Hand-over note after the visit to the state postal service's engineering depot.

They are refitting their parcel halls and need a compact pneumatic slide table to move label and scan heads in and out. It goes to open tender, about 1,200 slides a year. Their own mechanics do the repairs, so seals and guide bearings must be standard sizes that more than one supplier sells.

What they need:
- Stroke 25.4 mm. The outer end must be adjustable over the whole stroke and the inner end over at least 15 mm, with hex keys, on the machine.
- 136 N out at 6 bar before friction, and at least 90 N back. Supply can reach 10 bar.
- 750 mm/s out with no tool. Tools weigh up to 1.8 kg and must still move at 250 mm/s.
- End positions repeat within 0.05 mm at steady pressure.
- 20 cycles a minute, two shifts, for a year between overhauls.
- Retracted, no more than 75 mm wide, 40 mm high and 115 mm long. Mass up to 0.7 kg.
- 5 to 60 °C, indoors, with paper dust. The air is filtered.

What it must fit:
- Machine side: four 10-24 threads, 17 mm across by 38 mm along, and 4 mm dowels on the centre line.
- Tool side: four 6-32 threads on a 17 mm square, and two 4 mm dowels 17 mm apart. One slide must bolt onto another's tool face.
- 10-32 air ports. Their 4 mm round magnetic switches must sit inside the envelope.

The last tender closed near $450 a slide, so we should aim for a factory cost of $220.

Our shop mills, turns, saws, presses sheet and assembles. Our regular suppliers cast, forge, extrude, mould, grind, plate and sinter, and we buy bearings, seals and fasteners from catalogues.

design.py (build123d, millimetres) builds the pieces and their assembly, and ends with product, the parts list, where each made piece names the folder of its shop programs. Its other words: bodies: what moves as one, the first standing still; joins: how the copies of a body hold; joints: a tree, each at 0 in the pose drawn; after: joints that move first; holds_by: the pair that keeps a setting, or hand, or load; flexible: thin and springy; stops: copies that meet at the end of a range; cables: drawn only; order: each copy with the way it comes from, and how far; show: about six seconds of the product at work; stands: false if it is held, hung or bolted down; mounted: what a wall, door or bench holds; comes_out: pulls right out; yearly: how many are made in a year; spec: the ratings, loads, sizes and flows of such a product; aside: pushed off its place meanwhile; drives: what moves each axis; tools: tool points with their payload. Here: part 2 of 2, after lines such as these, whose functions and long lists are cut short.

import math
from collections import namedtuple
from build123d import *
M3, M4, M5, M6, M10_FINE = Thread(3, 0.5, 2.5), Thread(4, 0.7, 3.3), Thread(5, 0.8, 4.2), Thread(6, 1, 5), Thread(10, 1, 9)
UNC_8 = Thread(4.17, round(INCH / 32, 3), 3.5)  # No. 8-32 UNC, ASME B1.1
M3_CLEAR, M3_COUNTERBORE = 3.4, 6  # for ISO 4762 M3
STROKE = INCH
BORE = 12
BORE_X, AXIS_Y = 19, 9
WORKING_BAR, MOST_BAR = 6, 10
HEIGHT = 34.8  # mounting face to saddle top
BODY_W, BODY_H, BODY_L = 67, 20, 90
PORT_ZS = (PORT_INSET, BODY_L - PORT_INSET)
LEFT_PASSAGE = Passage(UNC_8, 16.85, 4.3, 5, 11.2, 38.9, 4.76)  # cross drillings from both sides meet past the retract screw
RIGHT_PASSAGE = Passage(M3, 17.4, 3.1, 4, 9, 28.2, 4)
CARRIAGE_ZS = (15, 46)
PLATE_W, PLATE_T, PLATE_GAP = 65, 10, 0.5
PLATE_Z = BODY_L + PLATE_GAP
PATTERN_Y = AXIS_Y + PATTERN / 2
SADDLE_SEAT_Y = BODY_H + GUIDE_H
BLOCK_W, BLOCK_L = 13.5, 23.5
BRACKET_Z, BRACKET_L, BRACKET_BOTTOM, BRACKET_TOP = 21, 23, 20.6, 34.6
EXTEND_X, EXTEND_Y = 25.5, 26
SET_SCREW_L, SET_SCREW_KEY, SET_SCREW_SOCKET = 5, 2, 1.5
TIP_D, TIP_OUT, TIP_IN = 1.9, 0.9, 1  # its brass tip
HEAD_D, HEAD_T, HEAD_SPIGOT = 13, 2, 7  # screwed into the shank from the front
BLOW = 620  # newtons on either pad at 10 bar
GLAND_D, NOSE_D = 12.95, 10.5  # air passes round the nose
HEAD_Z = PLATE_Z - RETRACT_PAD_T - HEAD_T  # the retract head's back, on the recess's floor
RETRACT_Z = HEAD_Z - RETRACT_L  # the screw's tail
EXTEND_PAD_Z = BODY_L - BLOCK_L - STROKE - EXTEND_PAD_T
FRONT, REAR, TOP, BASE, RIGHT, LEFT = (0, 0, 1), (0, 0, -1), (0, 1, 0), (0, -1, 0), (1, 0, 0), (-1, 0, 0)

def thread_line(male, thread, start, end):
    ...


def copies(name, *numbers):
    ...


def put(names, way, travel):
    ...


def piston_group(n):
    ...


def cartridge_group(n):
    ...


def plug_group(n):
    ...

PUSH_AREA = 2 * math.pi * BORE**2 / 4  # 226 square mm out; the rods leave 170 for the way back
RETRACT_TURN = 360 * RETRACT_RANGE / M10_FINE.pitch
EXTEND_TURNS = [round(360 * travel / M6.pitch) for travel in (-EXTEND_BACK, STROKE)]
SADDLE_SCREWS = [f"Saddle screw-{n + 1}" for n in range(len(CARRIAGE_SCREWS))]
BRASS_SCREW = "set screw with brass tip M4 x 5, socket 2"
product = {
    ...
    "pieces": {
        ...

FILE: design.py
        "Left passage plug": {"bought": "socket set screw ASME B18.3 8-32 x 3/16 with thread sealant", "material": "steel", "finish": "black steel", "grams": 0.35, "threads": [
            thread_line(True, UNC_8, (0, 0, 0), (0, 0, -LEFT_PASSAGE.plug_l))]},
        "Right passage plug": {"bought": "socket set screw ISO 4026 M3 x 4 with thread sealant", "material": "steel", "finish": "black steel", "grams": 0.15, "threads": [
            thread_line(True, M3, (0, 0, 0), (0, 0, -RIGHT_PASSAGE.plug_l))]},
        "Set screw": {"bought": BRASS_SCREW, "material": "steel, 45H", "finish": "black steel", "grams": 0.25, "threads": [
            thread_line(True, M4, (0, 0, TIP_OUT), (0, 0, SET_SCREW_L))]},
        "Set screw tip": {"bought": BRASS_SCREW, "material": "brass", "finish": "brass", "grams": 0.046},
        "Dowel": {"bought": "ISO2338 3x8"},  # m6 in H7, shut in between the blind holes of body and stop block
        "Plate screw": {"bought": "ISO4762 M4x12", "finish": "stainless steel"},
        "Clamp screw": {"bought": "ISO4762 M4x12", "finish": "stainless steel"},
        "Rail screw": {"bought": "ISO4762 M3x8", "finish": "black steel"},  # class 12.9, tightened to 1.5 N m
        "Saddle screw": {"bought": "low-head socket cap screw DIN 7984 M3 x 5, class 10.9", "material": "steel", "finish": "black steel", "grams": 0.6, "threads": [
            thread_line(True, M3, (0, 0, 0), (0, 0, -5))]},  # 2.5 deep in the carriage, whose holes are 3 deep
        "Side screw": {"bought": "ISO4026 M3x6", "finish": "black steel"},
        "Block screw": {"bought": "ISO4762 M3x10", "finish": "stainless steel"},
        "Bracket screw": {"bought": "ISO4762 M3x16", "finish": "stainless steel"},
    },
    "bodies": {
        "body": ["Body-1"],
        "table": ["Tool plate-1", "Saddle-1", "Adjuster bracket-1", "Set screw-1", "Set screw tip-1",
                  *copies("Piston seal", 1, 2, 3, 4), *SADDLE_SCREWS,
                  *[copy for name in ("Carriage", "Piston rod", "Magnet carrier", "Wear ring", "Magnet", "Piston", "Piston bumper",
                                      "Plate screw", "Clamp screw", "Side screw", "Bracket screw")
                    for copy in copies(name, 1, 2)]],
        "retract adjuster": ["Retract screw-1", "Retract head-1", "Retract pad-1"],
        "lock": ["Lock screw-1"],
        "extend adjuster": ["Extend screw-1", "Extend pad-1"],
    },
    "joins": [
        *[[f"Piston rod-{n}", "Tool plate-1", "clamp"] for n in (1, 2)],
        *[[f"Rod bush-{n}", f"Cartridge-{n}", "press"] for n in (1, 2)],  # sold oversize for an H7 seat, and drawn as pressed in
        *[[f"Piston bumper-{n}", f"Magnet carrier-{n}", "snap"] for n in (1, 2)],
        *[[f"Piston bumper-{n + 2}", f"Bore plug-{n}", "snap"] for n in (1, 2)],
        ["Retract pad-1", "Retract head-1", "snap"],
        ["Extend pad-1", "Extend screw-1", "snap"],
    ],
    "joints": [
        # The stroke as set; with the extend screw backed right out it is 0.6 longer
        {"name": "slide", "type": "slide", "on": "body", "moves": "table", "at": [0, SADDLE_SEAT_Y, sum(CARRIAGE_ZS) / 2], "axis": [0, 0, 1], "range": [0, STROKE]},
        # The lock screw is slackened first and run up again after
        {"name": "retract setting", "type": "screw", "on": "body", "moves": "retract adjuster", "at": [0, AXIS_Y, RETRACT_Z], "axis": [0, 0, 1],
         "pitch": M10_FINE.pitch, "range": [0, RETRACT_TURN], "after": {"slide": STROKE}, "holds_by": ["Lock screw-1", "Retract screw-1"]},
        {"name": "retract lock", "type": "screw", "on": "body", "moves": "lock", "at": [0, AXIS_Y, RETRACT_Z], "axis": [0, 0, 1],
         "pitch": M10_FINE.pitch, "range": [-360 * RETRACT_Z / M10_FINE.pitch, RETRACT_TURN], "after": {"slide": STROKE, "retract setting": RETRACT_TURN},
         "comes_out": True, "holds_by": ["Lock screw-1", "Retract screw-1"]},
        # The set screw is slackened first, and tightened again to 0.45 N m: its 570 N hold five times the torque that a blow gives the thread
        {"name": "extend setting", "type": "screw", "on": "table", "moves": "extend adjuster", "at": [EXTEND_X, EXTEND_Y, BRACKET_Z], "axis": [0, 0, 1],
         "pitch": M6.pitch, "range": EXTEND_TURNS, "holds_by": ["Set screw tip-1", "Extend screw-1"]},
    ],
    "stops": [
        {"joint": "slide", "at": 0, "between": ["Tool plate-1", "Retract pad-1"]},
        {"joint": "slide", "at": 0, "between": ["Piston-1", "Piston bumper-3"]},
        {"joint": "slide", "at": STROKE, "between": ["Extend pad-1", "Stop block-1"]},
        {"joint": "retract setting", "at": 0, "between": ["Retract head-1", "Body-1"]},
        {"joint": "retract setting", "at": RETRACT_TURN, "between": ["Retract screw-1", "Body-1"]},
        {"joint": "retract lock", "at": RETRACT_TURN, "between": ["Lock screw-1", "Retract screw-1"]},
        {"joint": "extend setting", "at": EXTEND_TURNS[0], "between": ["Extend screw-1", "Adjuster bracket-1"]},
        {"joint": "extend setting", "at": EXTEND_TURNS[1], "between": ["Extend pad-1", "Stop block-1"]},
    ],
    # Both pistons drive. These are the figures going out; coming back it gives 102 N rated, 170 N peak and 610 mm/s
    "drives": [{"joint": "slide", "by": ["Body-1", "Piston-1"], "rated": round(PUSH_AREA * WORKING_BAR / 10), "peak": round(PUSH_AREA * MOST_BAR / 10), "speed": 750, "brake": False}],
    "tools": [{"on": "Tool plate-1", "at": [0, PATTERN_Y, PLATE_Z + PLATE_T], "payload_kg": 1.8}],
    # Supply: filtered air at 1.4 to 10 bar from the user's 5/2 valve, through the two 10-32 ports; the stop button acts on the user's dump valve.
    # There is no electric rail, board or lead: the piston magnets trip 4 mm switches that the user slides into the side grooves.
    # The gaps behind the tool plate and at the stop block close under full thrust, so the machine's guard must cover them.
    "cables": [],
    # Seals and carriages are greased. Cap screws and side screws take medium thread locker; so do the pistons and the retract head, at 1 N m on degreased threads.
    # The saddle screws are tightened to 1.2 N m once the side screws, at 0.2 N m, hold both carriages against the datum flank.
    # The clamp screws are tightened to 1.5 N m with the pistons on their rear bumpers and a 0.5 shim behind the tool plate.
    "order": [
        {"put": ["Body-1"]},
        put(copies("Left passage plug", 1, 2), LEFT, 15), put(copies("Right passage plug", 1, 2), RIGHT, 15),
        plug_group(1), put("@plug 1", REAR, 30), plug_group(2), put("@plug 2", REAR, 30), put(copies("Circlip", 1, 2), REAR, 10),
        piston_group(1), put("@piston 1", FRONT, 75), piston_group(2), put("@piston 2", FRONT, 75),
        cartridge_group(1), put("@cartridge 1", FRONT, 35), cartridge_group(2), put("@cartridge 2", FRONT, 35),
        put(copies("Seal retainer", 1, 2), FRONT, 20), put(copies("Spiral ring", 1, 2), FRONT, 20),
        put("Retract screw-1", REAR, 90), put("Retract head-1", FRONT, 15), put("Retract pad-1", FRONT, 8), put("Lock screw-1", REAR, 15),
        put(["Rail-1", *copies("Carriage", 1, 2)], TOP, 15), put("Rail screw-4", TOP, 20),
        {**put("Rail screw-1", TOP, 20), "aside": {name: [0, 0, STROKE] for name in copies("Carriage", 1, 2)}},
        {**put(copies("Rail screw", 2, 3), TOP, 20), "aside": {"Carriage-1": [0, 0, -M3_COUNTERBORE / 2], "Carriage-2": [0, 0, STROKE]}},
        put("Dowel-1", TOP, 12), put("Stop block-1", TOP, 15), put(copies("Block screw", 1, 2), TOP, 20),
        put("Saddle-1", TOP, 20), put(copies("Side screw", 1, 2), LEFT, 20), put(SADDLE_SCREWS, TOP, 12),
        put("Tool plate-1", FRONT, 15), put(copies("Plate screw", 1, 2), FRONT, 22), put(copies("Clamp screw", 1, 2), BASE, 22),
        {"group": "extend adjuster", "steps": [
            {"put": ["Adjuster bracket-1"]}, put("Extend screw-1", FRONT, 40), put("Extend pad-1", FRONT, 5), put(["Set screw-1", "Set screw tip-1"], RIGHT, 12)]},
        put("@extend adjuster", RIGHT, 20), put(copies("Bracket screw", 1, 2), RIGHT, 22),
    ],
    "stands": False,  # at work it is bolted and dowelled to a machine by its mounting face
    "mounted": ["Body-1"],
    "show": [{"move": {"slide": end}, "seconds": seconds} for seconds in (1.5, 0.75, 0.75) for end in (STROKE, 0)],
    "spec": {
        "size": [BODY_W, HEIGHT, PLATE_Z + PLATE_T],
        "grams": 600,
        # Each way ends blind in the right cylinder, and the air leaves again by the port that it came in at
        "flows": [{"of": "air", "bar": MOST_BAR, "in": [1 - BODY_W / 2, AXIS_Y, z], "out": [BORE_X, AXIS_Y + (BORE + NOSE_D) / 4, z]} for z in PORT_ZS],
        "mates": [["Body-1", "10-32"], ["Body-1", "10-24"], ["Tool plate-1", "6-32"], ["Saddle-1", "6-32"], ["Saddle-1", "10-24"]],
        "work": [{"drive": "slide", "by": "fluid", "out": "slide", "travel": STROKE, "newtons": 18, "rated": round(PUSH_AREA * WORKING_BAR / 10)}],
        "loads": [{"in": "Body-1", "bar": MOST_BAR}, {"joint": "slide", "newtons": round(PUSH_AREA * MOST_BAR / 10)},
                  {"on": "Tool plate-1", "newtons": 18, "way": [0, -1, 0], "at": [0, PATTERN_Y, PLATE_Z + PLATE_T]},
                  {"on": "Stop block-1", "newtons": BLOW, "way": [0, 0, 1], "at": [EXTEND_X, EXTEND_Y, BODY_L - BLOCK_L]},
                  {"on": "Extend screw-1", "newtons": BLOW, "way": [0, 0, -1], "at": [EXTEND_X, EXTEND_Y, EXTEND_PAD_Z]},
                  {"on": "Retract head-1", "newtons": BLOW, "way": [0, 0, -1], "at": [0, AXIS_Y, HEAD_Z + HEAD_T]}],
    },
}
